Subject: Outdoor rectifier for pole and wall sites

Hello,

We run mobile radio sites on poles and house walls, most of them without a cabinet. We need an outdoor wall-mount telecom rectifier that takes AC mains and gives -48 V, positive earthed, to as many as three radios and a backup battery. We expect to buy 20,000 a year.

The radios draw up to 2,500 W together, and any one of them up to 35 A. We need all of that on 200 to 240 V, and 1,200 W on 100 to 120 V, always from a 16 A circuit. Efficiency at full output should be at least 96%.

It hangs in still air at -40 to +50 °C and must meet IP65, also at ports not yet in use; many sites get their battery later. We plan no maintenance visits.

One fitter on a ladder swaps the whole unit and never opens it. Power cables must go on and off by hand, none may fit a port of another kind, and the protective earth must connect first. Please stay under 9 kg, 350 mm wide, 650 mm tall with everything connected, and 70 mm deep. Whatever the fitter lifts it by must hold three times its weight.

Our bracket has four M6 bolts, 75 mm apart across and 96 mm up, and holds the unit's back 40 mm off the wall. The earth lug has two M6 holes 16 mm apart. Cables are 11 to 14 mm over the sheath, with cores up to 6 mm² for the radios and 4 mm² for mains. Alarms use an eight-pole M16 panel socket, and service uses two RJ45 jacks.

You build outdoor power electronics. We understand that your toolroom allows three side slides in a tool at most, and that your final assembly line doesn't solder.

Regards,
Site Power Purchasing

---

## What the 16 A circuit and still air decide

At 200 V and about 95% efficiency, a 16 A circuit yields 16 × 200 × 0.95 = 3,040 W. I rate the unit at 3,000 W: 2,500 W for the radios and the rest for charging. That is 62.5 A at 48 V. Each radio port is sized for 40 A, and the battery port for the full 62.5 A.

The loss is then about 150 W, and it must leave a sealed box in still air. Other load cases are a snatch on the handle, the pull of the plug latches on their seals, and water at every opening.

## Options weighed

| Question | Chosen | Alternative | Why it loses |
|---|---|---|---|
| Cooling | Sealed body with fins, about 0.6 m² | Fan and filter | Both need visits |
| | | Plain sealed box, 350 × 500 × 70 mm | 0.47 m² gives 150 / (0.47 × 9) = 35 K mean rise, against 28 K from a smaller finned body |
| Housing | Deep tray and flat cover | Extrusion with two end plates | Two seal lines; connector wall, handle and earth point become extra pieces |
| Transistors | Under the boards, against the cover | On top, against the roof | The roof is 17 mm above them, so each needs a tall pedestal among the windings |
| Power ports | Plugs drawn in by levers | Glands and inner terminals | The fitter would open the unit |
| | | Round plugs with screwed rings | About 30 mm of ring and 25 mm of finger room each: 275 mm for five, plus 86 mm for the signal and service ports, is over 350 mm |
| Boards to ports | Spring clips on blades | Wires | Ten heavy joints to make by hand, without solder |

## Two castings that share the heat

The body is 300 mm wide and 60 mm deep. Its shell carries 19 upright fins, 15 mm high over the roof and 2 mm thick at the tip. They face the wall, across the bracket's 40 mm gap. The cover faces outward and has 19 fins of 8 mm.

The 15 transistors give off at most 2 × 10 + 13 × 7 = 111 W. They lie flat under the boards and press on the cover through 2 mm pads in a 1.4 mm gap. The six windings, 48 W at most, press on the shell's roof through pads of their own. Two screws in the cover's middle hold it against the pads.

The mean rise is 150 / (0.6 × 9) = 28 K. I estimate 43 K at the hottest spot.

One area cools poorly. The earth blades' lugs bolt on at 44.2 mm, above the normal ceiling of 41.5 mm, so the roof rises to 57 mm over the ports. Only 3 mm of fin stands clear there, and the air must enter the channels above that band.

Mains and 48 V circuits have separate boards, 7 mm apart at the closest. The two transformers bridge the gap, and so does a control cable, whose signals must be isolated.

## Keeping water out

Cover and shell meet metal to metal, which fixes the gasket's squeeze and bonds the castings: 2.4 mm of silicone in a 1.8 mm groove is 25%. The connector wall is 7.5 mm thick, so the 6.9 mm deep M3 holes don't break into the dry room. A membrane vent lets the air inside expand and cool without drawing water past the seals.

Each radio or mains cable passes a rubber sleeve in an M20 gland, and a tethered bung fills the sleeve until a cable comes. A latched cap closes the battery port.

## Ports that a hand can work

The three kinds of socket are 19.5, 23.5 and 28.5 mm wide. Each has a key above in its own place and one below in the middle, so no plug enters another kind of port or goes in upside down. The earth blades reach 15.5 mm out from the wall and the others 14 mm, so earth meets first.

A stainless lever hooks a peg on each side of the plug and draws it home. Its slot passes 0.2 mm over centre, and the seal's springback then holds it shut. The seal goes from 3.2 to 2.4 mm, at an estimated 70 N.

Contacts and terminals sit in an insert inside the plug's hood. One screw under the hood keeps the insert in; undone, it lets the insert slide out for wiring.

## Lifting and hanging

The handle is cast with the shell and runs along its top. Across the unit's depth it would leave an opening of 48 mm, which takes fingers but not a whole gloved hand, and on a ladder that invites a drop. Along the top it leaves 142 × 50 mm. Its legs run on from two fins, and its grip stands between the air streams of shell and cover.

I take 320 N, a little over four times the 8.1 kg weight. With the grip's ends taken as hinged, that gives 320 × 142 / 4 = 11,360 N·mm, and on a rounded grip of 24 × 6.8 mm about 65 MPa. The alloy yields at about 160 MPa.

The four M6 bracket threads are 12 mm deep, in bosses among the fins, and stop short of the sealed room.

## Materials and processes at 20,000 a year

| Pieces | Material | Process | What it asks of the shape |
|---|---|---|---|
| Shell | Aluminium A380 | Die cast, milled, drilled, tapped, conversion and powder coated | Mostly 1 to 1.5° of draft; slides only for connector wall and earth loop |
| Cover, signal plate | Aluminium A380 | Die cast, drilled, tapped, same coats; cover's land milled | Draft, flat sealing faces |
| Sockets, hoods, inserts, blank cap, gland nuts | PA6-GF30 V0 | Injection moulded | Walls near 2 mm, thicker in the blank cap; draft |
| Levers | Stainless spring steel 301, 0.8 mm | Progressive die | Inside bends of 3.2 mm or more |
| Blades | Copper, 1.5 mm | Blanked, the earth blades also folded; tinned | Barbs and a seating step |
| Clips | Phosphor bronze, 0.8 mm | Stamped, tinned | 1.6 mm inside bends |
| Terminals | Brass C360 | Sawn, milled, drilled, tapped, tinned | Straight faces |
| Gasket and port seals | Silicone | Pressed | Parting line off the sealing lips |
| Sleeves, bungs, rubber caps | EPDM | Pressed | Room for the parting line |
| Pads; liner | Filled silicone; polycarbonate | Steel-rule die | Flat outlines |
| Light pipes | Polycarbonate | Injection moulded | Gate on the head's rim |
| Boards | FR4, 2 mm | Etched, placed, soldered | Room round screws and posts |

Bought in are the semiconductors, windings, capacitors, M12 vent, M16 signal socket, its plate's O-ring, the RJ45 jacks, the hot-surface signs and all the screws.

## Order of assembly

1. Press the blades into the sockets, then screw sockets and signal plate to the shell on their seals.
2. Bolt the two earth blades to the shell and fit the light pipes.
3. Lay the winding pads, plug the signal socket's lead into the output board, lower the finished boards so that their clips slide onto the blades, and screw them down.
4. Lay the gasket. Fit the cover with its signs, liner and pads, and tighten it crosswise. Add the four edge screws and the earth screws.
5. Block the service openings and the power sockets, leak-test through the vent hole, then fit the vent.
6. Fit caps, plugs and levers.

## Check against the brief

One change called for below isn't in the model yet: it still has the parts that lose 150 W.

- **-48 V, positive earthed:** met; the battery port's plus blade is bolted to the shell.
- **2,500 W on 200 V, 16 A:** sized for 3,000 W at 3,000 / (0.95 × 200) = 15.8 A; to be tested.
- **1,200 W on 100 V:** about 13 A; to be tested.
- **35 A for one radio:** contacts sized for 40 A; heating to be tested. At +50 °C a 6 mm² cable carries 40 A only with insulation for about 90 °C, and the terminals take no thicker core.
- **Efficiency 96%:** missed. 3,000 / 3,150 is about 95%. Before release the loss must fall to 3,000 / 0.96 - 3,000 = 125 W, through transistors and windings of lower resistance, still to be chosen and likely dearer.
- **-40 to +50 °C:** to be tested; the hottest spot of the housing is estimated at 93 °C without sun, whose heat has to be added before release. Metal that hot burns a hand, so the front carries two hot-surface signs (ISO 7010 W017), one at the top by the handle and one at the bottom by the ports. The manual has to call for heat-resistant gloves and for mounting out of passers-by's reach; whether every site allows that is still to be asked of the buyer.
- **IP65:** to be tested, with all plugs and caps on. Squeezes are 20 to 27%. A service jack isn't sealed while its cap is off.
- **No maintenance:** there is no fan or filter. At 93 °C a 105 °C capacitor lasts only about 2^(12/10) = 2.3 times its rated hours; the rating needed has to be worked out from the sites' temperatures, and capacitor life is to be tested.
- **Never opened on site:** met; cables, earth lug and bracket all fasten outside the sealed room. The swap by one fitter is to be tried on the bracket, whose bolts sit behind the unit.
- **Cables by hand:** no tool is needed; latch force to be tested, and whether heat-resistant gloves can work the levers' small lips. The battery cable's plug isn't part of the unit and has to come with the battery; the buyer has yet to agree to that. The levers swing only 40° before their stops, which keep them off the flange screws. That frees the pegs but is a short movement, and an open lever reaches 18 mm into the gap behind the unit.
- **No wrong port, earth first:** met; the upper keys stand at -3.5, 3.5 and 7 mm from the middle, and earth leads by 15.5 - 14 = 1.5 mm.
- **Size:** width and depth met: 300 mm (308 over a rubber strap) of 350 mm, and 60 mm of 70 mm with the levers shut. Height is 558 mm of 650 mm with the plugs drawn; whether cable bends and the battery and alarm plugs stay within the other 92 mm has to be worked out.
- **Mass:** met by the model, 8.1 kg of 9 kg; to be weighed with the boards' small parts, which aren't drawn.
- **Lifting:** three times the weight is 238 N, and the handle is sized for 320 N; its grip and the roots of its legs are to be pull-tested. The opening takes a whole gloved hand.
- **Bracket, earth lug, signal port:** met, with four M6 threads at 75 × 96 mm, two at 16 mm and an eight-pole M16 socket.
- **Service ports:** met. Two RJ45 jacks stand on the output board, behind their openings in the wall. A full rubber lip on the cap beside the battery port would overlap that port's flange by 0.7 mm, so on that side the caps' lip is cut back from 1.5 to 0.5 mm.
- **Cables:** the glands pass 14 mm and the terminals take 6 mm²; the sleeve's grip on an 11 mm sheath is to be tested.
- **Three slides, no solder on the final line:** met; the shell's tool takes two slides and no plastic piece needs more, and boards and plug contacts arrive soldered.

design.py (build123d, millimetres) builds the pieces and their assembly, and ends with product, the parts list, where each made piece names the folder of its shop programs. Its other words: bodies: what moves as one, the first standing still; joins: how the copies of a body hold; joints: a tree, each at 0 in the pose drawn; stops: copies that meet at the end of a range; cables: drawn only; order: each copy with the way it comes from, and how far; show: about six seconds of the product at work; stands: false if it is held, hung or bolted down; mounted: what a wall, door or bench holds; bends: pressed aside as the other moves; yearly: how many are made in a year; spec: the ratings, loads, sizes and flows of such a product; tools: tool points with their payload. Part 1 of 2:

FILE: design.py
"""Outdoor wall-mount telecom rectifier: 100 to 240 V in, 48 V out (53.6 V float), 3000 W on 200 V and more; sealed and fanless."""
from functools import cache
from math import cos, dist, radians, sin, tan

from build123d import *


# Shell: a tray that opens downward, between two rails
WIDTH, LENGTH, HEIGHT = 300, 400, 60
FACE = -2  # the connector wall
SEAM, FLANGE_TOP = 11, 15  # where the cover meets the shell
TRAY, TRAY_END, ROOF, BAND = 122, 386, 45, 57
WALL, ROOF_T, FRONT_WALL, RAIL = 3, 3.5, 7.5, 2.5
DRAFT, RAIL_DRAFT = 1.5, 1
RAIL_X = WIDTH / 2 - (HEIGHT - SEAM) * tan(radians(RAIL_DRAFT))
INNER = RAIL_X - 1
FOOT_END, LOOP_END = -22, -41
HANDLE_END, HANDLE_Z, GRIP_T, HANDLE_LEG = 457, (12, 36), 7.4, (71.5, 78.3)  # leaves a gloved hand 142 x 50
FIN, FIN_END, NOTCH_Y, SIDE_FIN = 2, 398, 353, 133.5
FIN_X = [0, *(side * x for x in (12.5, 25, 37.5, 50, 63.5, 77, 90.5, 104, 117.5) for side in (-1, 1))]
SIDE_FINS = {-SIDE_FIN: [(50, 204), (231, 336), (366, 397.5)], SIDE_FIN: [(0.5, 204), (232, 334), (361, FIN_END)]}
RAISED = [(-126, TRAY + 1, FACE - 0.5, 50), (-90.5, 2, 20, 54.5), (0, 25, 22, 60.5)]  # band and its two steps
CHOKE_HOUSE = (-SIDE_FIN, -77, 296, 342)
BAND_PADS = [(-48, -10, 0, 11), (16, 27.5, 0, 11.5), (40.5, 52.5, 0, 11.5), (73, 111, 0, 11.5), (-100, -52, 15, 23.5)]
BRIDGES = [(-126, -77, 384, FIN_END - 0.3), (-50, -37.5, 384, FIN_END - 0.3)]
HUMPS = [(-INNER, 0.5 - TRAY, 44.5), (SIDE_FIN, INNER, 28)]
POCKETS = [(-143.5, -126.8, 37, 52, 51), (137, 144.5, 21, 35, 50), (-143.5, -129, 315, 321, 53.5), (-132.8, -126.8, 299.5, 337.5, 53.5),
           (-123, -80, 390.2, 396.2, 50), (-47.5, -40, 390.2, 396.2, 50)]  # core the thick places from below
LOW_PADS = [(-104, 367.5), (-12.5, 367.5), (25, 367.5), (117.5, 367.5), (-12.5, 347), (37.5, 265), (104, 271), (104, 218), (117.5, 209),
            (117.5, 145.5), (-12.5, 169), (50, 132), (-90.5, 134), (-50, 85)]
HIGH_PADS = [(14.5, 267), (52, 200), (-75, 217), (-35.5, 94), (65.5, 71), (-104, 56), (116, 342), (-25, 41),
             (-115, 306), (-115, 333), (-114.5, 344)]
FIN_SWELLS = [(-SIDE_FIN, y) for y in (98, 187, 250)] + [(SIDE_FIN, y) for y in (50, 187, 243, 303, 375)]
BRACKET_BOSSES = [(x, y) for x in (-37.5, 37.5) for y in (235, 331)]  # M6, 75 x 96
SHIELD_BOSSES = [(-131, 366), (144.5, 366), (-130.5, 15), (144.5, 15)]  # M4
EDGE_SCREWS = [(x, y) for x in (-137.5, 137.5) for y in (219, 345)]
EDGE_BOSS, SLEEVE = 33, 16
EARTH_SCREWS, EARTH_TOP = [(138, -18.5), (138, -34.5)], 23  # two-hole lug, M6 at 16
FLANGE_SCREWS = [(x, y) for x in (-139, 139) for y in (104, 195, 292, 386)] + [(-139, 24), (139, 8)]
REAR_SCREWS = [(x, 393.5) for x in (-63.5, 0, 63.5)]
FRONT_SCREWS = [(x, 10) for x in (-103.5, -22, 46.5)]
FIELD_SCREWS, FIELD_POST = [(-56.75, 198), (-18.75, 105)], 8  # between the cover's ribs; they hold its middle against the pads
COVER_SCREWS = FLANGE_SCREWS + REAR_SCREWS + FRONT_SCREWS + FIELD_SCREWS
SEAL_X, SEAL_FRONT, SEAL_REAR, SEAL_EAR, SEAL_R = 123, FACE + FRONT_WALL / 2, 386.5, (-141.5, 16), 6
SEAL_PATH = [(SEAL_EAR[0], SEAL_FRONT), (SEAL_X, SEAL_FRONT), (SEAL_X, SEAL_REAR), (-SEAL_X, SEAL_REAR), (-SEAL_X, SEAL_EAR[1]), SEAL_EAR]
GASKET_H, GASKET_LIP, GROOVE_W, GROOVE_DEEP = 2.4, 0.5, 3.2, 1.8  # 25% squeeze
COVER_X, COVER_END, COVER_Z = 145, 398, SEAM - WALL
HOT_SIGNS, SIGN_T = [(-132, 354), (132, 40)], 0.3  # on the cover, beside its fins: by the handle and by the ports

# Ports: sizes of one port count outward from the wall, about its axis
AXIS_Z, BODY_H, BODY_R, SKIN, PORT_DRAFT = 37, 26, 3, 2, 0.6
BATTERY, LOAD, MAINS = 23.5, 19.5, 28.5  # body widths
PORTS = [(-38, BATTERY), (-7, LOAD), (32.5, LOAD), (60.5, LOAD), (96, MAINS)]
POLES = {BATTERY: (-3.75, 3.75), LOAD: (-3.75, 3.75), MAINS: (-8, 0, 8)}
EARTH_POLE = {BATTERY: 3.75, MAINS: 0}  # bolted to the shell: the battery's plus and the protective earth
KEY_X, KEY_RIB, KEY_GROOVE = {BATTERY: -3.5, LOAD: 3.5, MAINS: 7}, (3, 5), (3.8, 5.8)
BODY_END = {BATTERY: 55, LOAD: 55, MAINS: 63}
PORT_FLANGE, FLANGE_H, SCREW_Z, SHROUD = 3.5, 40, 16.5, 16
SEAL_T, SEAL_GAP, SEAL_W, SEAL_STRETCH = 1.5, 1.2, 1.6, 0.3  # behind each flange, 20% squeeze
LIP_SEAL, LIP_GAP = (3.2, 1.8, 0.4), 2.4  # between socket and plug: height, width and lip; 25% squeeze
HOOD, NOSE_END, NOSE_WALL, INSERT_END, PLUG_PLAY = SHROUD + LIP_GAP, 4, 2, 43, 0.15
LOCK, LOCK_BOSS, LOCK_PILOT = 28, (7, 5.2), 2.6  # the screw under the hood seats on its sealing washer; its tip stands in a groove of the insert and keeps it in
PULL = SHROUD - NOSE_END + 2  # until the plug is out of its socket
PIVOT, PEG, PEG_D, EYE_D, COLLAR_D = 9.5, 23, 4, 4.2, 6
BLADE_T, BLADE_H, BLADE_TIP, EARTH_TIP, BLADE_BARB = 1.5, 9, 14, 15.5, 0.15
BLADE_SLEEVE, BLADE_END, BLADE_STEP = 12, 26, 1.5  # inward from the wall's face
FLAG_Y, FLAG_X, FLAG_HOLE_X, FLAG_R = (30, 40), -10.5, -6.5, 1.2  # the earth blade's lug
FLAG_TOP = BLADE_H / 2 + FLAG_R + BLADE_T
CLIP_T, CLIP_R, CLIP_W, CLIP_H, CLIP_BACK, CLIP_TAB, CLIP_SEAT = 0.8, 1.6, 5.8, 14, 3, 3.5, 28
CLIP_X, CLIP_BARB = (CLIP_W - CLIP_T) / 2, [(2.6, 0), (0.6, 0.3), (0.6, 0)]
LEAF = [(CLIP_X, CLIP_BACK), (CLIP_X, 4.2), (0.8, 16.5), (1.9, 18.5)]  # middle line; the crest lies 0.3 inside the blade's face
LEAF_W = {BATTERY: 14, LOAD: 11, MAINS: 11}  # from the blade's lower edge upward: wider than the blade, for the current
CLIP_RIM = {width: leaf - BLADE_H / 2 + 0.5 for width, leaf in LEAF_W.items()}  # the channel's open edge
TERMINAL_W, TERMINAL_L, TONGUE_W, TONGUE_FOOT, WIRE_D, WIRE_Z, WIRE_DEEP = 6, 10, 4.1, -4.4, 4.2, -1.5, 8.5  # for a core of 6 mm2
TERMINAL_Y = -CLIP_TAB - TERMINAL_L / 2
LEVER_T, LEVER_Z, LEVER_OPEN, LEVER_PLAY, EYE_R, CHEEK_FOOT = 0.8, 14.2, 40, 0.2, 4.5, -7
LEVER_FREE = 1.2  # degrees that each cheek is bent further than it sits: it pinches its collar, and the lever stays where it is put
LEVER_R, LIP_R = 4 * LEVER_T, 6 * LEVER_T  # spring strip takes no tighter bends, across and along its grain
BRIDGE, BRIDGE_TAB, TONGUE_END, LIP_ROOT, LIP, LIP_ANGLE = (19, 29), 17.5, 46, 43, 6, 55
TOP_GRIPS, SIDE_GRIPS = (51, 54), (35, 40, 45, 54)
NECK_D, NECK, NUT_GAP, NUT, NUT_THREAD, CABLE_D = 20, 15, 6, 22, 13, 14  # gland thread M20 x 1.5, for cable of 11 to 14
SIGNAL_X, PLATE_W, SIGNAL_SCREW_X, SIGNAL_D = -124, 33, 13.5, 22
CAP_BORE = SIGNAL_D - 0.7
SIGNAL_THREAD, PLATE_PAD, M3_CLEAR = 16, 3, 3.4  # M16 x 1.5
JACK_X, JACK_Z, JACK_WINDOW = (-87.5, -64), 26, (14, 14)  # passes an RJ45 plug with its latch
RECESS, RECESS_DEEP, RECESS_RISE = (19, 20), 6, 2  # room for a finger on that latch
VENT_AT, LAMP_X = (-76, 46.5), (10, 15.5)

# Boards and power parts
PAD_T, PAD_GAP, PAD_SIZE, PAD_GRIP, LINER_T = 2, 1.4, (20, 25), 0.2, 0.5
CORE_PAD_T, CORE_PAD_GAP, CORE_PAD_SIZE, CORE_SEAT = 4, 3.2, (36, 36), 0.6  # the windings stand 2.6 off the roof
FET_T, FET_MIDDLE, BOARD_T = 5, 15, 2
BOARD_Z = SEAM + PAD_GAP + FET_T
BOARD_TOP = BOARD_Z + BOARD_T
LAMP_Z, LEAF_FRONT = BOARD_TOP + 2, 11
SLOT_Y = {width: LEAF_FRONT + leaf / 2 for width, leaf in LEAF_W.items()}
CLIP_Y = {width: LEAF_FRONT + leaf - BLADE_H / 2 for width, leaf in LEAF_W.items()}
CORE_H, BOOST_H = (top - ROOF_T + CORE_SEAT - CORE_PAD_GAP - BOARD_TOP for top in (ROOF, BAND))
BOARD_FRONT = 7.5
MAINS_OUTLINE = [(81.5, BOARD_FRONT), (116, BOARD_FRONT), (116, 380), (-116, 380), (-116, 158), (81.5, 158)]
OUTPUT_OUTLINE = [(-116, BOARD_FRONT), (74.5, BOARD_FRONT), (74.5, 150), (-116, 150)]
MAINS_SCREWS = [(97, 54), (-104, 367.5), (25, 367.5), (104, 367.5), (-104, 271), (66, 271), (-108, 168), (-18, 190), (72, 186)]
OUTPUT_SCREWS = [(63.5, 72), (-108, 40), (-104, 134), (-22.5, 140), (63.5, 134), (-22.5, 72), (15, 22)]
BOND_SCREWS = [(x + EARTH_POLE[width] + FLAG_HOLE_X, FACE + sum(FLAG_Y) / 2) for x, width in PORTS if width in EARTH_POLE]
BOARD_BOSS, BOND_BOSS, BOND_Z = 7, 9, AXIS_Z + FLAG_TOP
MAINS_LINK, OUTPUT_LINK, SIGNAL_LINK = (50, 163), (50, 144), (-112.5, 27.5)  # pin 1 of the headers
JACK_PEG_X, JACK_PEG_Y, JACK_PEG_D = 6.35, 12.06, 3.25  # the pegs of an RJ45 jack whose latch lies on top
LEGS = [(-50, 348, 0), (60, 348, 0), (-85, 232, 180), (-25, 232, 180)]  # half bridges: boost, line, two resonant
LEG_HALF, TRANSFORMER_X, BRANCH_Y = 12, (-60, 15), 42
BRANCH_X = [x + POLES[LOAD][0] for x, width in PORTS if width == LOAD]
MAINS_POSTS = [(x, y + FET_MIDDLE * cos(radians(turn))) for x, y, turn in LEGS]  # back the boards where the pads press the switches
OUTPUT_POSTS, POST_D = [(x, 99) for x in TRANSFORMER_X] + [(x, 60) for x in BRANCH_X], 5
SWITCH_KINDS = ("Boost switch", "Primary switch", "Secondary switch", "Load switch")
PINS = {  # lead diameter and places
    **dict.fromkeys(SWITCH_KINDS, (1.2, [(-5.45, 0), (0, 0), (5.45, 0)])),  # TO-247
    "Transformer": (2.5, [(-10, 20), (10, 20), (-16, -20), (0, -20), (16, -20)]),
    "Boost choke": (2, [(0, -12), (0, 12)]),
    "Resonant choke": (2, [(-10, 0), (10, 0)]),
    "Filter choke": (1.6, [(9, -9), (9, 9), (-9, -9), (-9, 9)]),
    "Bulk capacitor": (0.8, [(-3.75, 0), (3.75, 0)]),
    "Output capacitor": (0.8, [(-3.75, 0), (3.75, 0)]),
}
LEG_SEATS = [(x + side * LEG_HALF * cos(radians(turn)), y, turn) for x, y, turn in LEGS for side in (-1, 1)]
SEATS = {  # x, y and turn on the boards
    "Boost switch": LEG_SEATS[:2],
    "Primary switch": LEG_SEATS[2:],
    "Secondary switch": [(x + dx, 120, 180) for x in TRANSFORMER_X for dx in (-16, 16)],
    "Load switch": [(x, BRANCH_Y, 0) for x in BRANCH_X],
    "Transformer": [(x, 154, 0) for x in TRANSFORMER_X],
    "Boost choke": [(-99.5, 319.5, 0)],
    "Resonant choke": [(-85, 192, 0)],
    "Filter choke": [(98.5, 135, 0), (98.5, 200, 0)],
    "Bulk capacitor": [(-50 + 23 * k, 264, 0) for k in range(5)],
    "Output capacitor": [(x, 80, 0) for x in (-84, -64, -44, 0, 20, 40)],
}
BOARD_POLES = [(x + pole, width) for x, width in PORTS for pole in POLES[width] if pole]  # the protective earth doesn't pass a board
LEAD_PLAY = 0.3
CLIP_SLOT = {width: (CLIP_T + LEAD_PLAY, leaf + 0.8) for width, leaf in LEAF_W.items()}
UP = (Align.CENTER, Align.CENTER, Align.MIN)
DOWN = (Align.CENTER, Align.CENTER, Align.MAX)


# Shapes that recur

def outline(points):
    """A face through corners (x, y) or (x, y, radius)."""
    with BuildSketch() as face:
        Polygon(*[p[:2] for p in points], align=None)
        for radius in sorted({p[2] for p in points if len(p) == 3}):
            corners = [p[:2] for p in points if p[2:] == (radius,)]
            fillet([v for v in face.vertices() if any(dist((v.X, v.Y), corner) < 1e-4 for corner in corners)], radius)
    return face.sketch


def strip(points, thickness, radius):
    """The section of sheet along a middle line, with the inside radius of its bends."""
    with BuildSketch() as section:
        with BuildLine():
            FilletPolyline(*points, radius=radius + thickness / 2)
        trace(line_width=thickness)
    return section.sketch


def prism(face, plane, length, taper=0):
    """A face extruded from a plane, narrowing by the taper."""
    with BuildPart() as body:
        with BuildSketch(plane):
            add(face)
        extrude(amount=length)
        if taper:
            draft(body.faces().filter_by(plane, reverse=True), plane, taper)
    return body.part


def bar(plane, length, width, height, radius=0, taper=0, lower_radius=None):
    """An oblong extruded from a plane with draft, its long edges rounded."""
    with BuildPart() as body:
        with BuildSketch(plane):
            Rectangle(width, height)
        extrude(amount=length)
        if taper:
            draft(body.faces().filter_by(plane, reverse=True), plane, taper)
        edges = body.edges().filter_by(lambda edge: abs((edge % 0.5).dot(plane.z_dir)) > 0.9).sort_by(Axis.Z)
        if lower_radius:
            fillet(edges[:2], lower_radius)
            edges = [body.edges().sort_by_distance(edge @ 0.5)[0] for edge in edges[2:]]
        if radius:
            fillet(edges, radius)
    return body.part


def block(x0, x1, y0, y1, top, foot=SEAM, radius=0.8, taper=DRAFT):
    """An upright bar with draft from its foot; the sizes hold at its top."""
    grow = 2 * (top - foot) * tan(radians(taper))
    return bar(Plane(((x0 + x1) / 2, (y0 + y1) / 2, foot)), top - foot, x1 - x0 + grow, y1 - y0 + grow, radius, taper)


def posts(places, diameter, top, foot=SEAM, taper=DRAFT):
    """Round bosses with draft; the diameter holds at their tips, which may point up or down."""
    grow = abs(top - foot) * tan(radians(taper))
    root = Plane.XY.offset(foot) if top > foot else Plane((0, 0, foot), z_dir=(0, 0, -1))
    post = Solid.make_cone(diameter / 2 + grow, diameter / 2, abs(top - foot), root)
    return [Pos(x, y) * post for x, y in places]


def turned(points):
    """A body of revolution about z, from corners (r, z) or (r, z, radius)."""
    with BuildPart() as body:
        with BuildSketch(Plane.XZ):
            add(outline(points))
        revolve(axis=Axis.Z)
    return body.part


def out(depth):
    """The plane across a port, so far out from the wall."""
    return Plane.XZ.offset(depth)


def inward(x, y, z):
    """A plane that faces into the product, along +y."""
    return Plane((x, y, z), x_dir=(1, 0, 0), z_dir=(0, 1, 0))


# Shell

def seal_line():
    return outline([(*corner, SEAL_R) for corner in SEAL_PATH]).wire()


def seal_band(width, foot, height):
    with BuildPart() as band:
        with BuildSketch(Plane.XY.offset(foot)):
            trace(seal_line(), line_width=width)
        extrude(amount=height)
    return band.part


def port_screws(width):
    """Wide flanges take four screws, narrow ones two across the corners."""
    x = width / 2 + 0.75
    return [(-x, SCREW_Z), (x, -SCREW_Z)] + ([] if width == LOAD else [(x, SCREW_Z), (-x, -SCREW_Z)])


PLATE_SCREWS = [(x, z) for x in (-SIGNAL_SCREW_X, SIGNAL_SCREW_X) for z in (-SCREW_Z, SCREW_Z)]
WALL_SCREWS = [(x + dx, AXIS_Z + dz) for x, width in PORTS for dx, dz in port_screws(width)] + [(SIGNAL_X + dx, AXIS_Z + dz) for dx, dz in PLATE_SCREWS]


def fin_section(places, top, foot):
    """Fins with round tips."""
    root = FIN / 2 + (top - foot) * tan(radians(DRAFT))
    fin = outline([(-root, foot), (root, foot), (FIN / 2, top, 0.8), (-FIN / 2, top, 0.8)])
    with BuildSketch() as section, Locations([(x, 0) for x in places]):
        add(fin)
    return section.sketch


def fins():
    """The roof with its fins, which ramp down at the front, are notched across and overhang the tray at the rear."""
    with BuildSketch() as comb:
        add(fin_section(FIN_X, HEIGHT, ROOF - 1))
        with Locations((0, ROOF - 1)):
            Rectangle(2 * TRAY - 2, 2)
        fillet(comb.vertices().filter_by(lambda v: abs(v.Y - ROOF) < 0.01 and abs(v.X) < TRAY - 2), 1)
    side = outline([(0, SEAM), (FIN_END + 1.2, SEAM), (FIN_END, HEIGHT + 0.2, 2), (NOTCH_Y + 3.5, HEIGHT + 0.2, 2), (NOTCH_Y + 0.8, ROOF + 3.5), (NOTCH_Y - 0.8, ROOF + 3.5),
                    (NOTCH_Y - 3.5, HEIGHT + 0.2, 2), (6, HEIGHT + 0.2), (0, BAND - 0.5)])
    with BuildPart() as body:
        add(prism(comb.sketch, Plane.XZ, -(TRAY_END - 1)))
        add(prism(fin_section(FIN_X, HEIGHT, SEAM), Plane.XZ.offset(2 - TRAY_END), -20))
        add(prism(side, Plane.YZ.offset(-WIDTH / 2), WIDTH), mode=Mode.INTERSECT)
    return body.part


def rail(side, front):
    """A side rail, drafted up and down from the seam."""
    lean = tan(radians(RAIL_DRAFT))
    outer, inner = WIDTH / 2, RAIL_X - RAIL - (HEIGHT - SEAM) * lean
    section = [(outer, SEAM), (RAIL_X, HEIGHT, 0.8), (RAIL_X - RAIL, HEIGHT, 0.8), (inner, SEAM), (inner + SEAM * lean, 0, 0.8), (outer - SEAM * lean, 0, 0.8)]
    corner = 9 if side > 0 else 3
    profile = [(front, SEAM), (front + 0.3, -0.1, corner), (LENGTH, -0.1), (LENGTH + 0.4, SEAM), (LENGTH - 0.6, HEIGHT + 0.1), (front + 1, HEIGHT + 0.1, corner)]
    with BuildPart() as body:
        add(prism(outline([(side * x, *rest) for x, *rest in section]), out(50), -LENGTH - 60))
        add(prism(outline(profile), Plane.YZ.offset(-WIDTH), 2 * WIDTH), mode=Mode.INTERSECT)
    return body.part


def handle():
    """A bow along the top: a grip on two legs that run on from fins. It leaves the die as they do, without a slide."""
    low, high = HANDLE_Z
    lean, reach = (high - low) * tan(radians(DRAFT)), sum(HANDLE_LEG) / 2
    grip = [(HANDLE_END - GRIP_T, low, 2), (HANDLE_END, low, 2), (HANDLE_END - lean, high, 2), (HANDLE_END - GRIP_T + lean, high, 2)]
    legs = [block(*sorted(side * x for x in HANDLE_LEG), TRAY_END - 1, HANDLE_END - 0.4, high + 1, radius=2) for side in (-1, 1)]
    return [prism(outline(grip), Plane.YZ.offset(-reach), 2 * reach), *legs]


def loop_opening():
    return bar(Plane((WIDTH / 2 + 1, -19, 40.5), x_dir=(0, 1, 0), z_dir=(-1, 0, 0)), 7, 25, 27, 3, taper=3)


def front_relief():
    """All that lies before the connector wall, which stands square under its visor."""
    corner = bar(inward(-141.8, FACE, 35.5), 13, 3, 40, 1, DRAFT)  # cores the corner
    return bar(inward(-8.7, FACE - 24, 33.1), 24, 271, 50, 2, DRAFT) + corner


def recess(plane, length, grow=0.0, taper=DRAFT):
    """The arched hollow before a service jack, from a plane through the jack's middle."""
    return Pos(0, 0, RECESS_RISE) * bar(plane, length, RECESS[0] + 2 * grow, RECESS[1] + 2 * grow, 7 + grow, taper, 2 + grow)

def wall_windows():
    """Windows for the sockets, the signal port and the two service jacks."""
    deep, jacks = FRONT_WALL + 1.5, [inward(x, FACE, JACK_Z) for x in JACK_X]
    return [*(bar(inward(x, FACE, AXIS_Z), deep, width - 6, 18, 2, DRAFT) for x, width in PORTS), bar(inward(SIGNAL_X, FACE, AXIS_Z), deep, 22.5, 22.5, 10.5, DRAFT),
            *(bar(jack, deep, *JACK_WINDOW, 1, DRAFT) + recess(jack, RECESS_DEEP) for jack in jacks)]


def room():
    """The sealed room for the boards, with the bosses that reach into it."""
    def front(top):
        return FACE + FRONT_WALL + (top - SEAM) * tan(radians(DRAFT))
    low, high, plateau = (top - ROOF_T for top in (ROOF, BAND, HEIGHT))
    side = TRAY - WALL - (high - low) * tan(radians(DRAFT))
    with BuildPart() as body:
        add(block(WALL - TRAY, TRAY - WALL, front(low), TRAY_END - WALL, low, radius=2))
        add([block(max(x0 + WALL, -side), min(x1 - WALL, side), max(y0 + WALL, front(high)), y1 - WALL, high, radius=1.5) for x0, x1, y0, y1 in [*RAISED, CHOKE_HOUSE]])
        add([block(SEAL_EAR[0] + 5, -110, front(high), 10.5, high, radius=1.5), block(-114, -54, front(plateau), 14, plateau, radius=1.5)])
        add([seat * bar(Plane.XY, CORE_PAD_GAP, *(size - PAD_GRIP for size in CORE_PAD_SIZE), 2) for seat in core_tops()])
        ribs = [bar(Plane((x, y - 5, SEAM)), HEIGHT - SEAM, 3.5, 8, taper=-0.7) for x, y in FRONT_SCREWS]
        add(ribs + posts(FRONT_SCREWS, 7.5, SEAM, HEIGHT, 0.7) + posts(FIELD_SCREWS, FIELD_POST, SEAM, BAND, 0.7), mode=Mode.SUBTRACT)
        add(posts(MAINS_SCREWS + OUTPUT_SCREWS, BOARD_BOSS, BOARD_TOP, BAND) + posts(MAINS_POSTS + OUTPUT_POSTS, POST_D, BOARD_TOP, BAND), mode=Mode.SUBTRACT)
        add(posts(BOND_SCREWS, BOND_BOSS, BOND_Z, BAND), mode=Mode.SUBTRACT)
    return body.part


def side_channels():
    """Between tray and rails: the flange, a broken fin with swellings, and three ties."""
    parts = [block(-INNER, INNER, FACE - 0.5, FIN_END, FLANGE_TOP), block(-INNER, -130, 312, 324, BAND), block(-136, -131, 338, 343, EDGE_BOSS)]
    parts += [block(x - FIN / 2, x + FIN / 2, *span, HEIGHT) for x, spans in SIDE_FINS.items() for span in spans]
    parts += [block(x - 1.9, x + 1.9, y - 7.5, y + 7.5, HEIGHT, radius=1.5) for x, y in FIN_SWELLS]
    for x0, x1, y in HUMPS:
        arch = outline([(y - 12, SEAM), (y + 12, SEAM), (y + 11, BAND - 1, 10.5), (y - 11, BAND - 1, 10.5)])
        parts.append(prism(arch, Plane.YZ.offset(x0), x1 - x0 + 2) & block(x0 - 2, x1, y - 14, y + 14, BAND))
    return parts


def raised_roof():
    """The band and the block with the steps on them, the bridges, and the rib under the notch."""
    return [*(block(*sizes, BAND, radius=2) for sizes in RAISED), *(block(*sizes, BAND + 1.5, BAND - 1) for sizes in BAND_PADS),
            *(block(*sizes, BAND - 3) for sizes in BRIDGES), block(*CHOKE_HOUSE, BAND, radius=4), block(2 - TRAY, TRAY - 2, NOTCH_Y - 1.5, NOTCH_Y + 1.5, ROOF + 3, ROOF - 1)]


def front_end():
    """Plateau, visor, foot, cross wall and earth ledge."""
    return [block(-128, -50, FACE - 0.8, 17, HEIGHT), block(-INNER, -126.5, FACE - 0.8, 14, HEIGHT), block(-107, -57.5, -8.5, 0, HEIGHT),
            block(-INNER, -141.5, -16, 0, HEIGHT, radius=3), block(117, INNER, FACE + 0.5, 1.5, HEIGHT), block(131, INNER, LOOP_END + 1.5, 0, FLANGE_TOP + 4, radius=3)]


def bosses():
    return (posts(BRACKET_BOSSES, 11.5, HEIGHT, ROOF - 1) + posts(LOW_PADS, 8, 52, ROOF - 1) + posts(HIGH_PADS, 8, HEIGHT - 1.5, ROOF - 1)
            + posts(SHIELD_BOSSES, 8, HEIGHT, taper=0.7) + posts(EDGE_SCREWS, 10.5, EDGE_BOSS) + posts(EARTH_SCREWS, 12, EARTH_TOP)
            + posts(FLANGE_SCREWS + REAR_SCREWS, 8, 24))


def pockets():
    """With the cored holes of the edge screws."""
    return [block(*sizes, radius=1.5, taper=RAIL_DRAFT) for sizes in POCKETS] + posts(EDGE_SCREWS, 5.5, SEAM, EDGE_BOSS, 0.7)


@cache
def shell_casting():
    """The shell as it leaves the die, before any hole is drilled."""
    tray = block(-TRAY, TRAY, FACE - 0.5, TRAY_END, ROOF, radius=3)
    rear_wall = block(-INNER, -103, 396, LENGTH - 0.5, HEIGHT, taper=RAIL_DRAFT)
    with BuildPart() as shell:
        add([rail(-1, FOOT_END), rail(1, LOOP_END), *side_channels(), *front_end(), rear_wall, *handle(), tray])
        add([fins(), *raised_roof(), *bosses()])
        add([room(), front_relief(), loop_opening(), *wall_windows(), *pockets()], mode=Mode.SUBTRACT)
    return shell.part


# Holes: places, the face where they start, their way, size, and the depth of the thread (None: plain) and of the drill
SHELL_HOLES = {
    "cover": ([(x, y, SEAM) for x, y in COVER_SCREWS], (0, 0, 1), 4, 8.5, 10),
    "board": ([(x, y, BOARD_TOP) for x, y in MAINS_SCREWS + OUTPUT_SCREWS], (0, 0, 1), 3, 7, 8.5),
    "bond": ([(x, y, BOND_Z) for x, y in BOND_SCREWS], (0, 0, 1), 4, 8.6, 9.7),
    "bracket": ([(x, y, HEIGHT) for x, y in BRACKET_BOSSES], (0, 0, -1), 6, 12, 14),
    "shield": ([(x, y, HEIGHT) for x, y in SHIELD_BOSSES], (0, 0, -1), 4, 8, 10),
    "earth": ([(x, y, EARTH_TOP) for x, y in EARTH_SCREWS], (0, 0, -1), 6, 14, 16),
    "flange": ([(x, FACE, z) for x, z in WALL_SCREWS], (0, 1, 0), 3, 5.3, 6.1),
    "vent": ([(VENT_AT[0], FACE, VENT_AT[1])], (0, 1, 0), 12, 12, 14.5),
    "lamp": ([(x, FACE, LAMP_Z) for x in LAMP_X], (0, 1, 0), 3, None, 9),
}
PITCH = {3: 0.5, 4: 0.7, 5: 0.8, 6: 1, 12: 1.5, 16: 1.5, 20: 1.5}


def holes(places, way, size, thread, depth):
    """Drilled holes with their points; threads stand at the major diameter."""
    drill = (size - PITCH[size]) / 2 if thread else size / 2
    mouth = [(size / 2, 0), (size / 2, thread), (drill, thread)] if thread else [(drill, 0)]
    hole = turned([(0, 0), *mouth, (drill, depth), (0, depth + 0.6 * drill)])
    return [Plane(place, z_dir=way).location * hole for place in places]


@cache
def make_shell():
    with BuildPart() as shell:
        add(shell_casting())
        add([seal_band(GROOVE_W, SEAM, GROOVE_DEEP), *(hole for group in SHELL_HOLES.values() for hole in holes(*group))], mode=Mode.SUBTRACT)
    return shell.part


# Cover and its gasket

COVER_BOSS = 3.5
COVER_HOLES = {
    "screw": ([(x, y, SEAM) for x, y in COVER_SCREWS], (0, 0, -1), 4.5, None, WALL + 0.5),
    "edge": ([(x, y, SEAM) for x, y in EDGE_SCREWS], (0, 0, -1), 5, SEAM - COVER_BOSS + 1.7, SEAM - COVER_BOSS + 3),
}


@cache
def cover_casting():
    hang = Plane.XY.offset(SEAM / 2)
    with BuildPart() as cover:
        add(block(-COVER_X, COVER_X, FACE, COVER_END, WALL, 0, radius=3))
        add([block(x - FIN / 2, x + FIN / 2, 16, TRAY_END - 1, SEAM, WALL - 1, taper=2) for x in FIN_X])
        add(posts(EDGE_SCREWS, 11, SEAM - COVER_BOSS, WALL - 1))
        mirror(about=hang, mode=Mode.REPLACE)
    return cover.part


def make_cover():
    with BuildPart() as cover:
        add(cover_casting())
        add([hole for group in COVER_HOLES.values() for hole in holes(*group)], mode=Mode.SUBTRACT)
    return cover.part


def make_hot_sign():
    """A printed triangle that stands on its base."""
    return prism(outline([(-12, 0, 2), (12, 0, 2), (0, 20.8, 2)]), Plane.XY, SIGN_T)


def lip_seal(path, height, width, lip):
    """A ring along a path, whose flanks grip and whose two lips seal."""
    with BuildPart() as seal:
        with BuildSketch(Plane(path @ 0.1, x_dir=(0, 0, 1), z_dir=path % 0.1)):
            Polygon((0, -width / 2), (height / 2, -lip / 2), (height / 2, lip / 2), (0, width / 2), (-height / 2, lip / 2), (-height / 2, -lip / 2))
        sweep(path=path)
    return seal.part


def make_gasket():
    return lip_seal(seal_line(), GASKET_H, GROOVE_W + 0.3, GASKET_LIP)


# Latching ports

def hollow(plane, length, width, play=0.0):
    """The inside of a socket or hood; less the play, what slides in it."""
    return bar(plane, length, width - 2 * SKIN - play, BODY_H - 2 * SKIN - play, max(1.2 - play / 2, 0), PORT_DRAFT)


def keys(width, size, start, ends):
    """A key above, whose place differs from port to port, and one below: no plug enters another port, or its own upside down."""
    z = BODY_H / 2 - SKIN
    return [Pos(x, 0, level) * bar(out(start), end - start, *size, taper=PORT_DRAFT) for x, level, end in zip((KEY_X[width], 0), (z, -z), ends)]


def rim(body, end=-1):
    """The face of a port's piece that lies nearest the wall, or farthest from it."""
    return body.faces().sort_by(Axis.Y)[end]


def pegs(width, depth, diameter=PEG_D, proud=2.0):
    return [Solid.make_cylinder(diameter / 2, 1 + proud, Plane((side * (width / 2 - 1), -depth, 0), z_dir=(side, 0, 0))) for side in (-1, 1)]


def seal_ring(width, room=0.0, stretch=0.0):
    inner = [size - 2 * SKIN - PLUG_PLAY - SEAL_STRETCH for size in (width, BODY_H)]
    with BuildSketch() as ring:
        RectangleRounded(inner[0] + 2 * (SEAL_W + room), inner[1] + 2 * (SEAL_W + room), 1 + SEAL_W + room)
        RectangleRounded(inner[0] + stretch, inner[1] + stretch, 1, mode=Mode.SUBTRACT)
    return ring.sketch


def make_port_seal(width):
    return prism(seal_ring(width), Plane.XZ, SEAL_T)


def make_plug_seal(width):
    """It grips the plug's nose, and lies between the rims of socket and hood."""
    across = [size - 2 * SKIN - PLUG_PLAY - SEAL_STRETCH + LIP_SEAL[1] for size in (width, BODY_H)]
    return lip_seal(RectangleRounded(*across, 1 + LIP_SEAL[1] / 2).wire(), *LIP_SEAL)


def make_socket(width):
    shroud = SHROUD - PORT_FLANGE
    with BuildPart() as socket:
        add(bar(Plane.XZ, PORT_FLANGE, width + 8, FLANGE_H, 2.5, 1))
        add(bar(out(PORT_FLANGE), shroud, width, BODY_H, BODY_R, PORT_DRAFT))
        add(pegs(width, PIVOT) + pegs(width, PIVOT, COLLAR_D, LEVER_PLAY))
        with Locations((0, -PORT_FLANGE, 4.75)):  # stops for the open lever
            Box(width + 3, PIVOT - EYE_R - PORT_FLANGE, 3.5, align=(Align.CENTER, Align.MAX, Align.CENTER))
        add(Pos(0, 0, CHEEK_FOOT - 1.2) * bar(out(PORT_FLANGE), shroud - 1, width + 3, 2, taper=PORT_DRAFT))  # and for the shut one, with no plug in
        add(hollow(inward(0, -SHROUD, 0), shroud, width) - keys(width, KEY_RIB, PORT_FLANGE, [SHROUD - 1.5] * 2), mode=Mode.SUBTRACT)
        chamfer(rim(socket, 0).inner_wires().edges(), 0.4)
        add(prism(seal_ring(width, 1, SEAL_STRETCH), Plane.XZ, SEAL_GAP), mode=Mode.SUBTRACT)
        for x in POLES[width]:  # a sleeve takes each blade through the wall
            add(bar(inward(x, 0, 0), BLADE_SLEEVE, BLADE_T + 3.4, BLADE_H + 3.4, taper=PORT_DRAFT))
            add(Pos(x, 0) * bar(out(-BLADE_SLEEVE), BLADE_SLEEVE, BLADE_T + 0.4, BLADE_H + 0.4, taper=PORT_DRAFT), mode=Mode.SUBTRACT)
        with BuildSketch(Plane.XZ):
            with Locations([(x, 0) for x in POLES[width]]):
                Rectangle(BLADE_T - 0.05, BLADE_H - 0.05)
            with Locations(port_screws(width)):
                Circle(M3_CLEAR / 2)
        extrude(amount=PORT_FLANGE, mode=Mode.SUBTRACT)
    return socket.part


def blade_outline(tip, tail):
    """Barbs bite into the socket's floor, and the step seats on its sleeve."""
    half = BLADE_H / 2
    barb = [(-0.8, half), (-0.8, half + BLADE_BARB), (-2.8, half)]
    return [*barb, (-tip, half, 1.5), (-tip, -half, 1.5), *((y, -z) for y, z in barb[::-1]), (BLADE_SLEEVE, -half), (BLADE_SLEEVE, -half - BLADE_STEP),
            (BLADE_END, -half - BLADE_STEP, 1), *tail]


BLADE_OUTLINE = blade_outline(BLADE_TIP, [(BLADE_END, BLADE_H / 2, 1.5)])
EARTH_OUTLINE = blade_outline(EARTH_TIP, [(BLADE_END, -BLADE_H / 2), (FLAG_Y[1], -BLADE_H / 2, 1.5), (FLAG_Y[1], BLADE_H / 2)])


def make_blade():
    return prism(outline(BLADE_OUTLINE), Plane.YZ.offset(-BLADE_T / 2), BLADE_T)


def make_earth_blade():
    """It meets the plug first, and its lug is bolted to the shell."""
    level = FLAG_TOP - BLADE_T / 2
    with BuildPart() as blade:
        add(prism(outline(EARTH_OUTLINE), Plane.YZ.offset(-BLADE_T / 2), BLADE_T))
        add(prism(strip([(0, 0), (0, level), (FLAG_X, level)], BLADE_T, FLAG_R), out(-FLAG_Y[1]), FLAG_Y[1] - FLAG_Y[0]))
        with Locations((FLAG_HOLE_X, sum(FLAG_Y) / 2, FLAG_TOP)):
            Hole(2.25)
    return blade.part


def make_clip(width):
    """A channel whose walls run on as two leaves that pinch a blade, and back as two tabs that are soldered to a terminal or into a board."""
    top, floor = CLIP_RIM[width], (CLIP_T - CLIP_H) / 2
    with BuildPart() as clip:
        add(prism(strip([(CLIP_X, -CLIP_TAB), *LEAF[1:]], CLIP_T, CLIP_R), Plane.XY.offset(-BLADE_H / 2), LEAF_W[width]))
        add(prism(outline([(y, top + rise) for y, rise in CLIP_BARB]), Plane.YZ.offset(CLIP_X - CLIP_T / 2), CLIP_T))
        mirror(about=Plane.YZ)
        add(prism(strip([(-CLIP_X, top), (-CLIP_X, floor), (CLIP_X, floor), (CLIP_X, top)], CLIP_T, CLIP_R), out(-CLIP_BACK), CLIP_BACK))
    return clip.part


def make_terminal():
    """A pillar terminal; its tongue fills the clip's channel."""
    with BuildPart() as terminal:
        with Locations((0, TERMINAL_Y)):
            Box(TERMINAL_W, TERMINAL_L, CLIP_H)
        with Locations((0, -CLIP_TAB, TONGUE_FOOT)):
            Box(TONGUE_W, CLIP_TAB + CLIP_BACK, CLIP_H / 2 - TONGUE_FOOT, align=(Align.CENTER, Align.MIN, Align.MIN))
        add(holes([(0, -CLIP_TAB - TERMINAL_L, WIRE_Z)], (0, 1, 0), WIRE_D, None, WIRE_DEEP), mode=Mode.SUBTRACT)
        with Locations((0, TERMINAL_Y, WIRE_Z)):
            Cylinder(2, CLIP_H, align=UP, mode=Mode.SUBTRACT)  # M4
    return terminal.part


def lever_cheek():
    """A side plate about its pivot. The cam slot draws the peg in by 1.1 and passes 0.2 over centre."""
    def on_edge(along):  # the edge that meets the stop
        a = radians(LEVER_OPEN)
        return EYE_R * cos(a) - along * sin(a), EYE_R * sin(a) + along * cos(a)
    seat, top, front, back = PIVOT - PEG - PEG_D / 2, LEVER_Z - LEVER_R, PIVOT - BRIDGE[0], PIVOT - BRIDGE[1]
    slot = [(-8.6, CHEEK_FOOT, 0.8), (seat + 4.3, -1.5, 3), (seat + 4.3, 2.2, 2), (seat, 2.2, 2), (seat, -0.8, 2), (seat + 0.55, -3.2, 2), (seat + 0.4, CHEEK_FOOT, 0.8)]
    return [(front, top), (front, top - 1.2, 0.8), (*on_edge(7), 2), (*on_edge(-EYE_R), EYE_R - 0.1), (-1.3, CHEEK_FOOT, 2), *slot, (back, CHEEK_FOOT, 2), (back, top)]


def lever_top(width):
    """Half the flat back of the lever, from the bridge to the root of the finger lip."""
    edge, tongue = width / 2 + LEVER_PLAY - LEVER_R, 0.3 * width
    return [(edge, -BRIDGE[0]), (edge, -BRIDGE[1]), (tongue, -BRIDGE[1], min(edge - tongue - 0.1, 3)), (tongue, -LIP_ROOT)]


def lever_tab(width):
    """Half the tab on the bridge's front edge, which the battery's lever hasn't."""
    return [] if width == BATTERY else [(0.3 * width, -BRIDGE_TAB, 0.5), (0.3 * width, -BRIDGE[0])]

def make_lever(width):
    half, middle = lever_tab(width) + lever_top(width), LEVER_Z + LEVER_T / 2
    inside, lip = width / 2 + LEVER_PLAY, radians(LIP_ANGLE)
    bend = [(inside + LEVER_T / 2, LEVER_Z - LEVER_R - 0.5), (inside + LEVER_T / 2, middle), (inside - LEVER_R - 0.5, middle)]
    with BuildPart() as lever:
        with BuildSketch(Plane((inside, -PIVOT, 0), x_dir=(0, 1, 0), z_dir=(1, 0, 0))):
            add(outline(lever_cheek()))
            Circle(EYE_D / 2, mode=Mode.SUBTRACT)
        extrude(amount=LEVER_T)
        add(prism(strip(bend, LEVER_T, LEVER_R), out(BRIDGE[0]), BRIDGE[1] - BRIDGE[0]))
        mirror(about=Plane.YZ)
        add(prism(outline(half + [(-x, *rest) for x, *rest in half[::-1]]), Plane.XY.offset(LEVER_Z), LEVER_T))
        tip = [(-LIP_ROOT, middle), (-TONGUE_END, middle), (-TONGUE_END - LIP * cos(lip), middle + LIP * sin(lip))]
        add(prism(strip(tip, LEVER_T, LIP_R), Plane.YZ.offset(-half[-1][0]), 2 * half[-1][0]))
        fillet(lever.edges().filter_by(lambda e: abs(e.length - LEVER_T) < 0.01).sort_by(Axis.Y)[:2], 1.8)
    return lever.part


def plug_body(width):
    """The solid outside of a plug or cap, with its latch pegs, the pad under the lever, the grip ribs and the screw's boss."""
    x, z, end = width / 2, BODY_H / 2, BODY_END[width]
    section = outline([(x, 0), (x - 0.2, z, BODY_R), (0.2 - x, z, BODY_R), (-x, 0), (0.2 - x, -z, BODY_R), (x - 0.2, -z, BODY_R)])
    rear = outline([(-end, 0), (0.3 - end, z + 2), (-end - 1, z + 2), (-end - 1, -z - 2), (0.3 - end, -z - 2)])
    with BuildPart() as body:
        add(prism(section, out(HOOD), end - HOOD))
        chamfer(rim(body).edges(), 0.5)
        add([block(BODY_R - x + 0.5, x - BODY_R - 0.5, -depth, 1.5 - depth, LEVER_Z, z - 1, radius=0) for depth in TOP_GRIPS])
        add([block(-x - 0.8, x + 0.8, -depth, 1.5 - depth, z - BODY_R, 0, radius=0, taper=1) for depth in SIDE_GRIPS])
        mirror(about=Plane.XY)
        add([block(-3, 3, -LIP_ROOT, -BRIDGE[1] - 4, LEVER_Z, z - 1), *pegs(width, PEG), *posts([(0, -LOCK)], LOCK_BOSS[0], -z - LOCK_BOSS[1], 1 - z)])
        add(prism(rear, Plane.YZ.offset(-width), 2 * width), mode=Mode.SUBTRACT)
        with Locations((0, -LOCK, -z - LOCK_BOSS[1])):
            Cylinder(LOCK_PILOT / 2, 10, align=UP, mode=Mode.SUBTRACT)
    return body.part


def hood_hollow(width):
    """Two ledges stop the insert."""
    deep = BODY_END[width] - 2.5
    ledges = [bar(inward(0, -deep, side * (BODY_H / 2 - SKIN)), deep - INSERT_END, width - 10, 2.6, taper=PORT_DRAFT) for side in (-1, 1)]
    return hollow(out(HOOD), deep - HOOD, width) - ledges


def neck_bore(width):
    bore = turned([(0, -3), (CABLE_D / 2 + 0.1, -3), (CABLE_D / 2 + 0.3, NECK - 3), (8.2, NECK), (0, NECK)])
    return out(BODY_END[width]).location * bore


def make_hood(width):
    with BuildPart() as hood:
        add(plug_body(width))
        with BuildSketch(out(BODY_END[width] - 1)):
            Circle(NECK_D / 2 - (0.3 if width == LOAD else 0))
        extrude(amount=2)
        with BuildSketch(out(BODY_END[width] + 1)):
            Circle(NECK_D / 2)
        extrude(amount=NECK - 1)
        add([hood_hollow(width), neck_bore(width)], mode=Mode.SUBTRACT)
    return hood.part


def nose(width):
    with BuildPart() as body:
        add(hollow(inward(0, -HOOD, 0), HOOD - NOSE_END, width, PLUG_PLAY))
        chamfer(rim(body).edges(), 0.8)
    return body.part


def insert_grooves(width):
    """The lower one runs on, and ends behind the screw's tip."""
    return keys(width, KEY_GROOVE, NOSE_END, [SHROUD - 0.5, LOCK + 1.6])


def insert_hollows(width):
    """A chamber for each pole, with a slot above for its set screw; beside the terminals the hood is their outer wall."""
    def from_rear(x, z, depth, *size):
        return bar(inward(x, -INSERT_END, z), INSERT_END - depth, *size, taper=PORT_DRAFT)
    poles, across, high = POLES[width], TERMINAL_W + 0.3, CLIP_H + 0.35
    return ([from_rear(x, 0, NOSE_END + NOSE_WALL, across, high) for x in poles] + [from_rear(x, BODY_H / 3, CLIP_SEAT - TERMINAL_Y - 2.4, 4.5, 6) for x in poles]
            + [from_rear(side * (poles[-1] + 3), 0, CLIP_SEAT, across, high) for side in (-1, 1)])


def make_insert(width):
    """It holds the contacts 5.5 behind its face. With the screw under the hood undone, it slides out for wiring."""
    with BuildPart() as insert:
        add([nose(width), hollow(out(HOOD), INSERT_END - HOOD, width, PLUG_PLAY)])
        add(insert_hollows(width) + insert_grooves(width), mode=Mode.SUBTRACT)
        with BuildSketch(out(NOSE_END)), Locations([(x, 0) for x in POLES[width]]):
            Rectangle(BLADE_T + 0.8, BLADE_H + 0.6)
        extrude(amount=NOSE_WALL, mode=Mode.SUBTRACT)
        chamfer(rim(insert).inner_wires().edges(), 0.4)
    return insert.part


def cap_hollow():
    return hollow(out(NOSE_END), BODY_END[BATTERY] - NOSE_END - 3, BATTERY, 3)


def make_blank_cap():
    with BuildPart() as cap:
        add([plug_body(BATTERY), nose(BATTERY)])
        add([cap_hollow(), *keys(BATTERY, KEY_GROOVE, NOSE_END, [SHROUD - 0.5] * 2)], mode=Mode.SUBTRACT)
    return cap.part


def make_gland_nut():
    mouth = CABLE_D / 2 + 0.4
    with BuildPart() as nut:
        add(turned([(0, 0), (12, 0), (11.7, NUT - 5, 4), (9, NUT), (0, NUT)]))
        with PolarLocations(0, 8):
            add(block(10.5, 12.6, -1.8, 1.8, NUT - 7, 0, radius=0.6, taper=1))
        bore = [(NECK_D / 2 + 0.11, 0), (NECK_D / 2, NUT_THREAD), (9.1, NUT_THREAD + 1), (9, NUT - 5), (mouth, NUT - 2.5), (mouth, NUT)]
        add(turned([(0, 0), *bore, (0, NUT)]), mode=Mode.SUBTRACT)
    return nut.part


def make_gland_sleeve():
    """Drawn free, from the nut's rim: the cones of neck and nut squeeze it onto the cable or bung."""
    bore, neck_end = CABLE_D / 2, NECK - NUT_GAP
    return turned([(bore, neck_end - 2), (7.8, neck_end - 2), (8.4, neck_end), (9.1, neck_end), (9.1, NUT - 4.5), (7.9, NUT - 2.7), (bore, NUT - 2.7)])


def make_bung():
    shank = CABLE_D / 2 + 0.3
    return turned([(0, 8), (shank - 1, 8), (shank, 9), (shank, NUT), (8.2, NUT), (8.2, NUT + 1), (6, NUT + 2.5), (2.2, NUT + 2.5), (2.2, NUT + 4.5), (3.5, NUT + 4.5), (3.5, NUT + 7), (2.5, NUT + 8), (0, NUT + 8)])


# Signal port, service ports, vent and lamps

def plate_casting():
    with BuildPart() as plate:
        add(bar(Plane.XZ, PORT_FLANGE, PLATE_W, FLANGE_H, 2.5, taper=3))
        add(Plane.XZ.location * turned([(12.3, 0), (14.6, 0), (14.5, 1.1), (12.4, 1.1)]), mode=Mode.SUBTRACT)  # O-ring 25 x 1.5
        add(Plane.XZ.location * posts([(0, 0)], 21, -PLATE_PAD, 0, 3)[0])
    return plate.part


def make_signal_plate():
    with BuildPart() as plate:
        add(plate_casting())
        with BuildSketch(out(-PLATE_PAD)):
            Circle(SIGNAL_THREAD / 2)
            with Locations(PLATE_SCREWS):
                Circle(M3_CLEAR / 2)
        extrude(amount=PORT_FLANGE + PLATE_PAD, mode=Mode.SUBTRACT)
    return plate.part


def make_signal_socket():
    with BuildPart() as socket:
        add(turned([(0, -8), (8, -8), (8, 0), (SIGNAL_D / 2, 0), (SIGNAL_D / 2, 9, 0.5), (8, 9), (8, 2), (0, 2)]))
        with Locations((0, 0, 2)), PolarLocations(4.5, 8):
            Cylinder(0.5, 6, align=UP)
    return socket.part


def make_signal_cap():
    """Cap, grip wing, strap and keeper ring in one moulding."""
    bore = CAP_BORE / 2
    with BuildPart() as cap:
        add(Plane.XZ.location * turned([(bore, 3), (13, 3), (13, 9.5), (15, 9.5), (15, 11.5), (3, 11.5), (3, 27.5, 2), (0, 27.5), (0, 9), (bore, 9)]))
        add(Plane.XZ.location * turned([(bore, 0), (13, 0), (13, 2), (bore, 2)]))
        add(prism(outline([(-15, -11), (-15, -21.5, 1), (14.5, -21.5, 1), (14.5, -11)]), Plane.XY.offset(-1.5), 3))
        add(prism(strip([(-1, -25), (-13, -28.5), (-39, -34), (-20, -18), (-17.2, -1), (-12, -1)], 1.5, 1.5), Plane.XY.offset(-2.5), 5))
    return cap.part


def make_port_cap():
    with BuildPart() as cap:
        add(recess(inward(0, 0, 0), RECESS_DEEP - 0.5, -1))
        add([recess(inward(0, y, 0), 1.2, 0.2, 0) for y in (1, 3.5)])  # two sealing ribs
        add(recess(Plane.XZ, 2, 1.5, 0))
        with Locations((RECESS[0] / 2 + 0.5, 0)):  # the lip is cut back here, to clear the battery port's flange
            Box(4, 6, 40, align=(Align.MIN, Align.CENTER, Align.CENTER), mode=Mode.SUBTRACT)
        add(prism(outline([(-3.5, -2), (-4, -7), (-5.5, -15, 0.6), (5.5, -15, 0.6), (4, -7), (3.5, -2)]), Plane.XY.offset(-7.5), 15))
    return cap.part


def make_jack():
    """RJ45 jack that stands on the board, latch on top; its pegs lie at y = 0 and its mouth just behind the wall."""
    inner = (Align.CENTER, Align.MIN, Align.MIN)
    with BuildPart() as jack:
        with Locations((0, -5.6)):
            Box(15.8, 16, 13.2, align=inner)
        with Locations((0, -5.6, 2.4)):
            Box(11.9, 13, 6.8, align=inner, mode=Mode.SUBTRACT)
            Box(6.2, 13, 9.4, align=inner, mode=Mode.SUBTRACT)
        add([Solid.make_cylinder(JACK_PEG_D / 2 - 0.1, BOARD_T + 2, Plane((side * JACK_PEG_X, 0, -BOARD_T - 1))) for side in (-1, 1)])
    return jack.part


def make_vent():
    with BuildPart() as vent:
        Cylinder(6, 7, align=DOWN)
        with BuildSketch():
            RegularPolygon(8, 6, major_radius=False)
        extrude(amount=5.5)
    return vent.part


def make_light_pipe():
    return turned([(0, -7.5), (1.45, -7.5), (1.45, 0), (2.2, 0), (2.2, 0.7), (1.7, 1.2), (0, 1.2)])


# Boards, pads and the bought parts on them

def seats(*kinds, z=0.0):
    return [Location((x, y, z), turn) for kind in kinds for x, y, turn in SEATS[kind]]


def core_tops():
    return seats("Transformer", "Resonant choke", "Filter choke", z=BOARD_TOP + CORE_H) + seats("Boost choke", z=BOARD_TOP + BOOST_H)


def leads(kind):
    """Where the leads of all parts of one kind pass the boards."""
    return [[tuple((seat * Pos(x, y)).position)[:2] for x, y in PINS[kind][1]] for seat in seats(kind)]


def board_face(corners):
    with BuildSketch() as face:
        add(outline([(*corner, 2) for corner in corners]))
        with Locations(FRONT_SCREWS):
            RectangleRounded(11, 11, 2, mode=Mode.SUBTRACT)
        with Locations(FIELD_SCREWS):
            Circle(FIELD_POST / 2 + 0.75, mode=Mode.SUBTRACT)
    return face.sketch


def make_board(corners):
    with BuildPart() as board:
        with BuildSketch():
            add(board_face(corners))
            with Locations(MAINS_SCREWS + OUTPUT_SCREWS):
                Circle(1.6, mode=Mode.SUBTRACT)
            with Locations([(x + side * JACK_PEG_X, JACK_PEG_Y) for x in JACK_X for side in (-1, 1)]):
                Circle(JACK_PEG_D / 2, mode=Mode.SUBTRACT)
            for x, width in BOARD_POLES:
                with Locations([(x + side * CLIP_X, SLOT_Y[width]) for side in (-1, 1)]):
                    SlotOverall(*CLIP_SLOT[width][::-1], rotation=90, mode=Mode.SUBTRACT)
            for kind, (lead, _) in PINS.items():
                with Locations([place for part in leads(kind) for place in part]):
                    Circle((lead + LEAD_PLAY) / 2, mode=Mode.SUBTRACT)
        extrude(amount=BOARD_T)
    return board.part


def pins(kind, foot=-BOARD_T - 1.5, top=6):
    lead, places = PINS[kind]
    return [Solid.make_cylinder(lead / 2, top - foot, Plane((x, y, foot))) for x, y in places]


def make_switch():
    """TO-247 under the board, metal back down, leads bent up; z = 0 is the board's underside."""
    with BuildPart() as switch:
        with Locations((0, FET_MIDDLE)):
            Box(15.9, 21, FET_T, align=DOWN)
        with Locations([(x, 2.5, -2.4) for x, _ in PINS["Primary switch"][1]]):
            Box(1, 5, 0.6)
        add(pins("Primary switch", -2.8, BOARD_T + 1))
    return switch.part


def make_wound(kind, core, winding, height):
    """A ferrite core with its winding showing at both sides."""
    with BuildPart() as part:
        Box(*core, height, align=UP)
        add(bar(Plane.XY.offset(3), height - 6, *winding, 6))
        add(pins(kind))
    return part.part


def make_filter_choke():
    with BuildPart() as choke:
        Cylinder(17, CORE_H, align=UP)
        Hole(6)
        add(pins("Filter choke"))
    return choke.part


def make_bulk_capacitor():
    with BuildPart() as can:
        with Locations(Plane((0, 3, 10), z_dir=(0, 1, 0))):
            Cylinder(10, 50, align=UP)
        with Locations([(x, 1.6, 10) for x, _ in PINS["Bulk capacitor"][1]]):
            Box(0.6, 3.2, 0.6)
        with Locations((0, 33)):  # its bed of adhesive, drawn as one with the can
            Box(10, 30, 2, align=UP)
        add(pins("Bulk capacitor", top=10.5))
    return can.part


def make_output_capacitor():
    with BuildPart() as can:
        Cylinder(8, 20, align=UP)
        add(pins("Output capacitor"))
    return can.part


def pad_seats(z=0.0):
    return [seat * Pos(0, FET_MIDDLE) for seat in seats(*SWITCH_KINDS, z=z)]


def make_device_pad():
    return bar(Plane.XY, PAD_T, *PAD_SIZE, 1)


def make_core_pad():
    return bar(Plane.XY, CORE_PAD_T, *CORE_PAD_SIZE, 2)
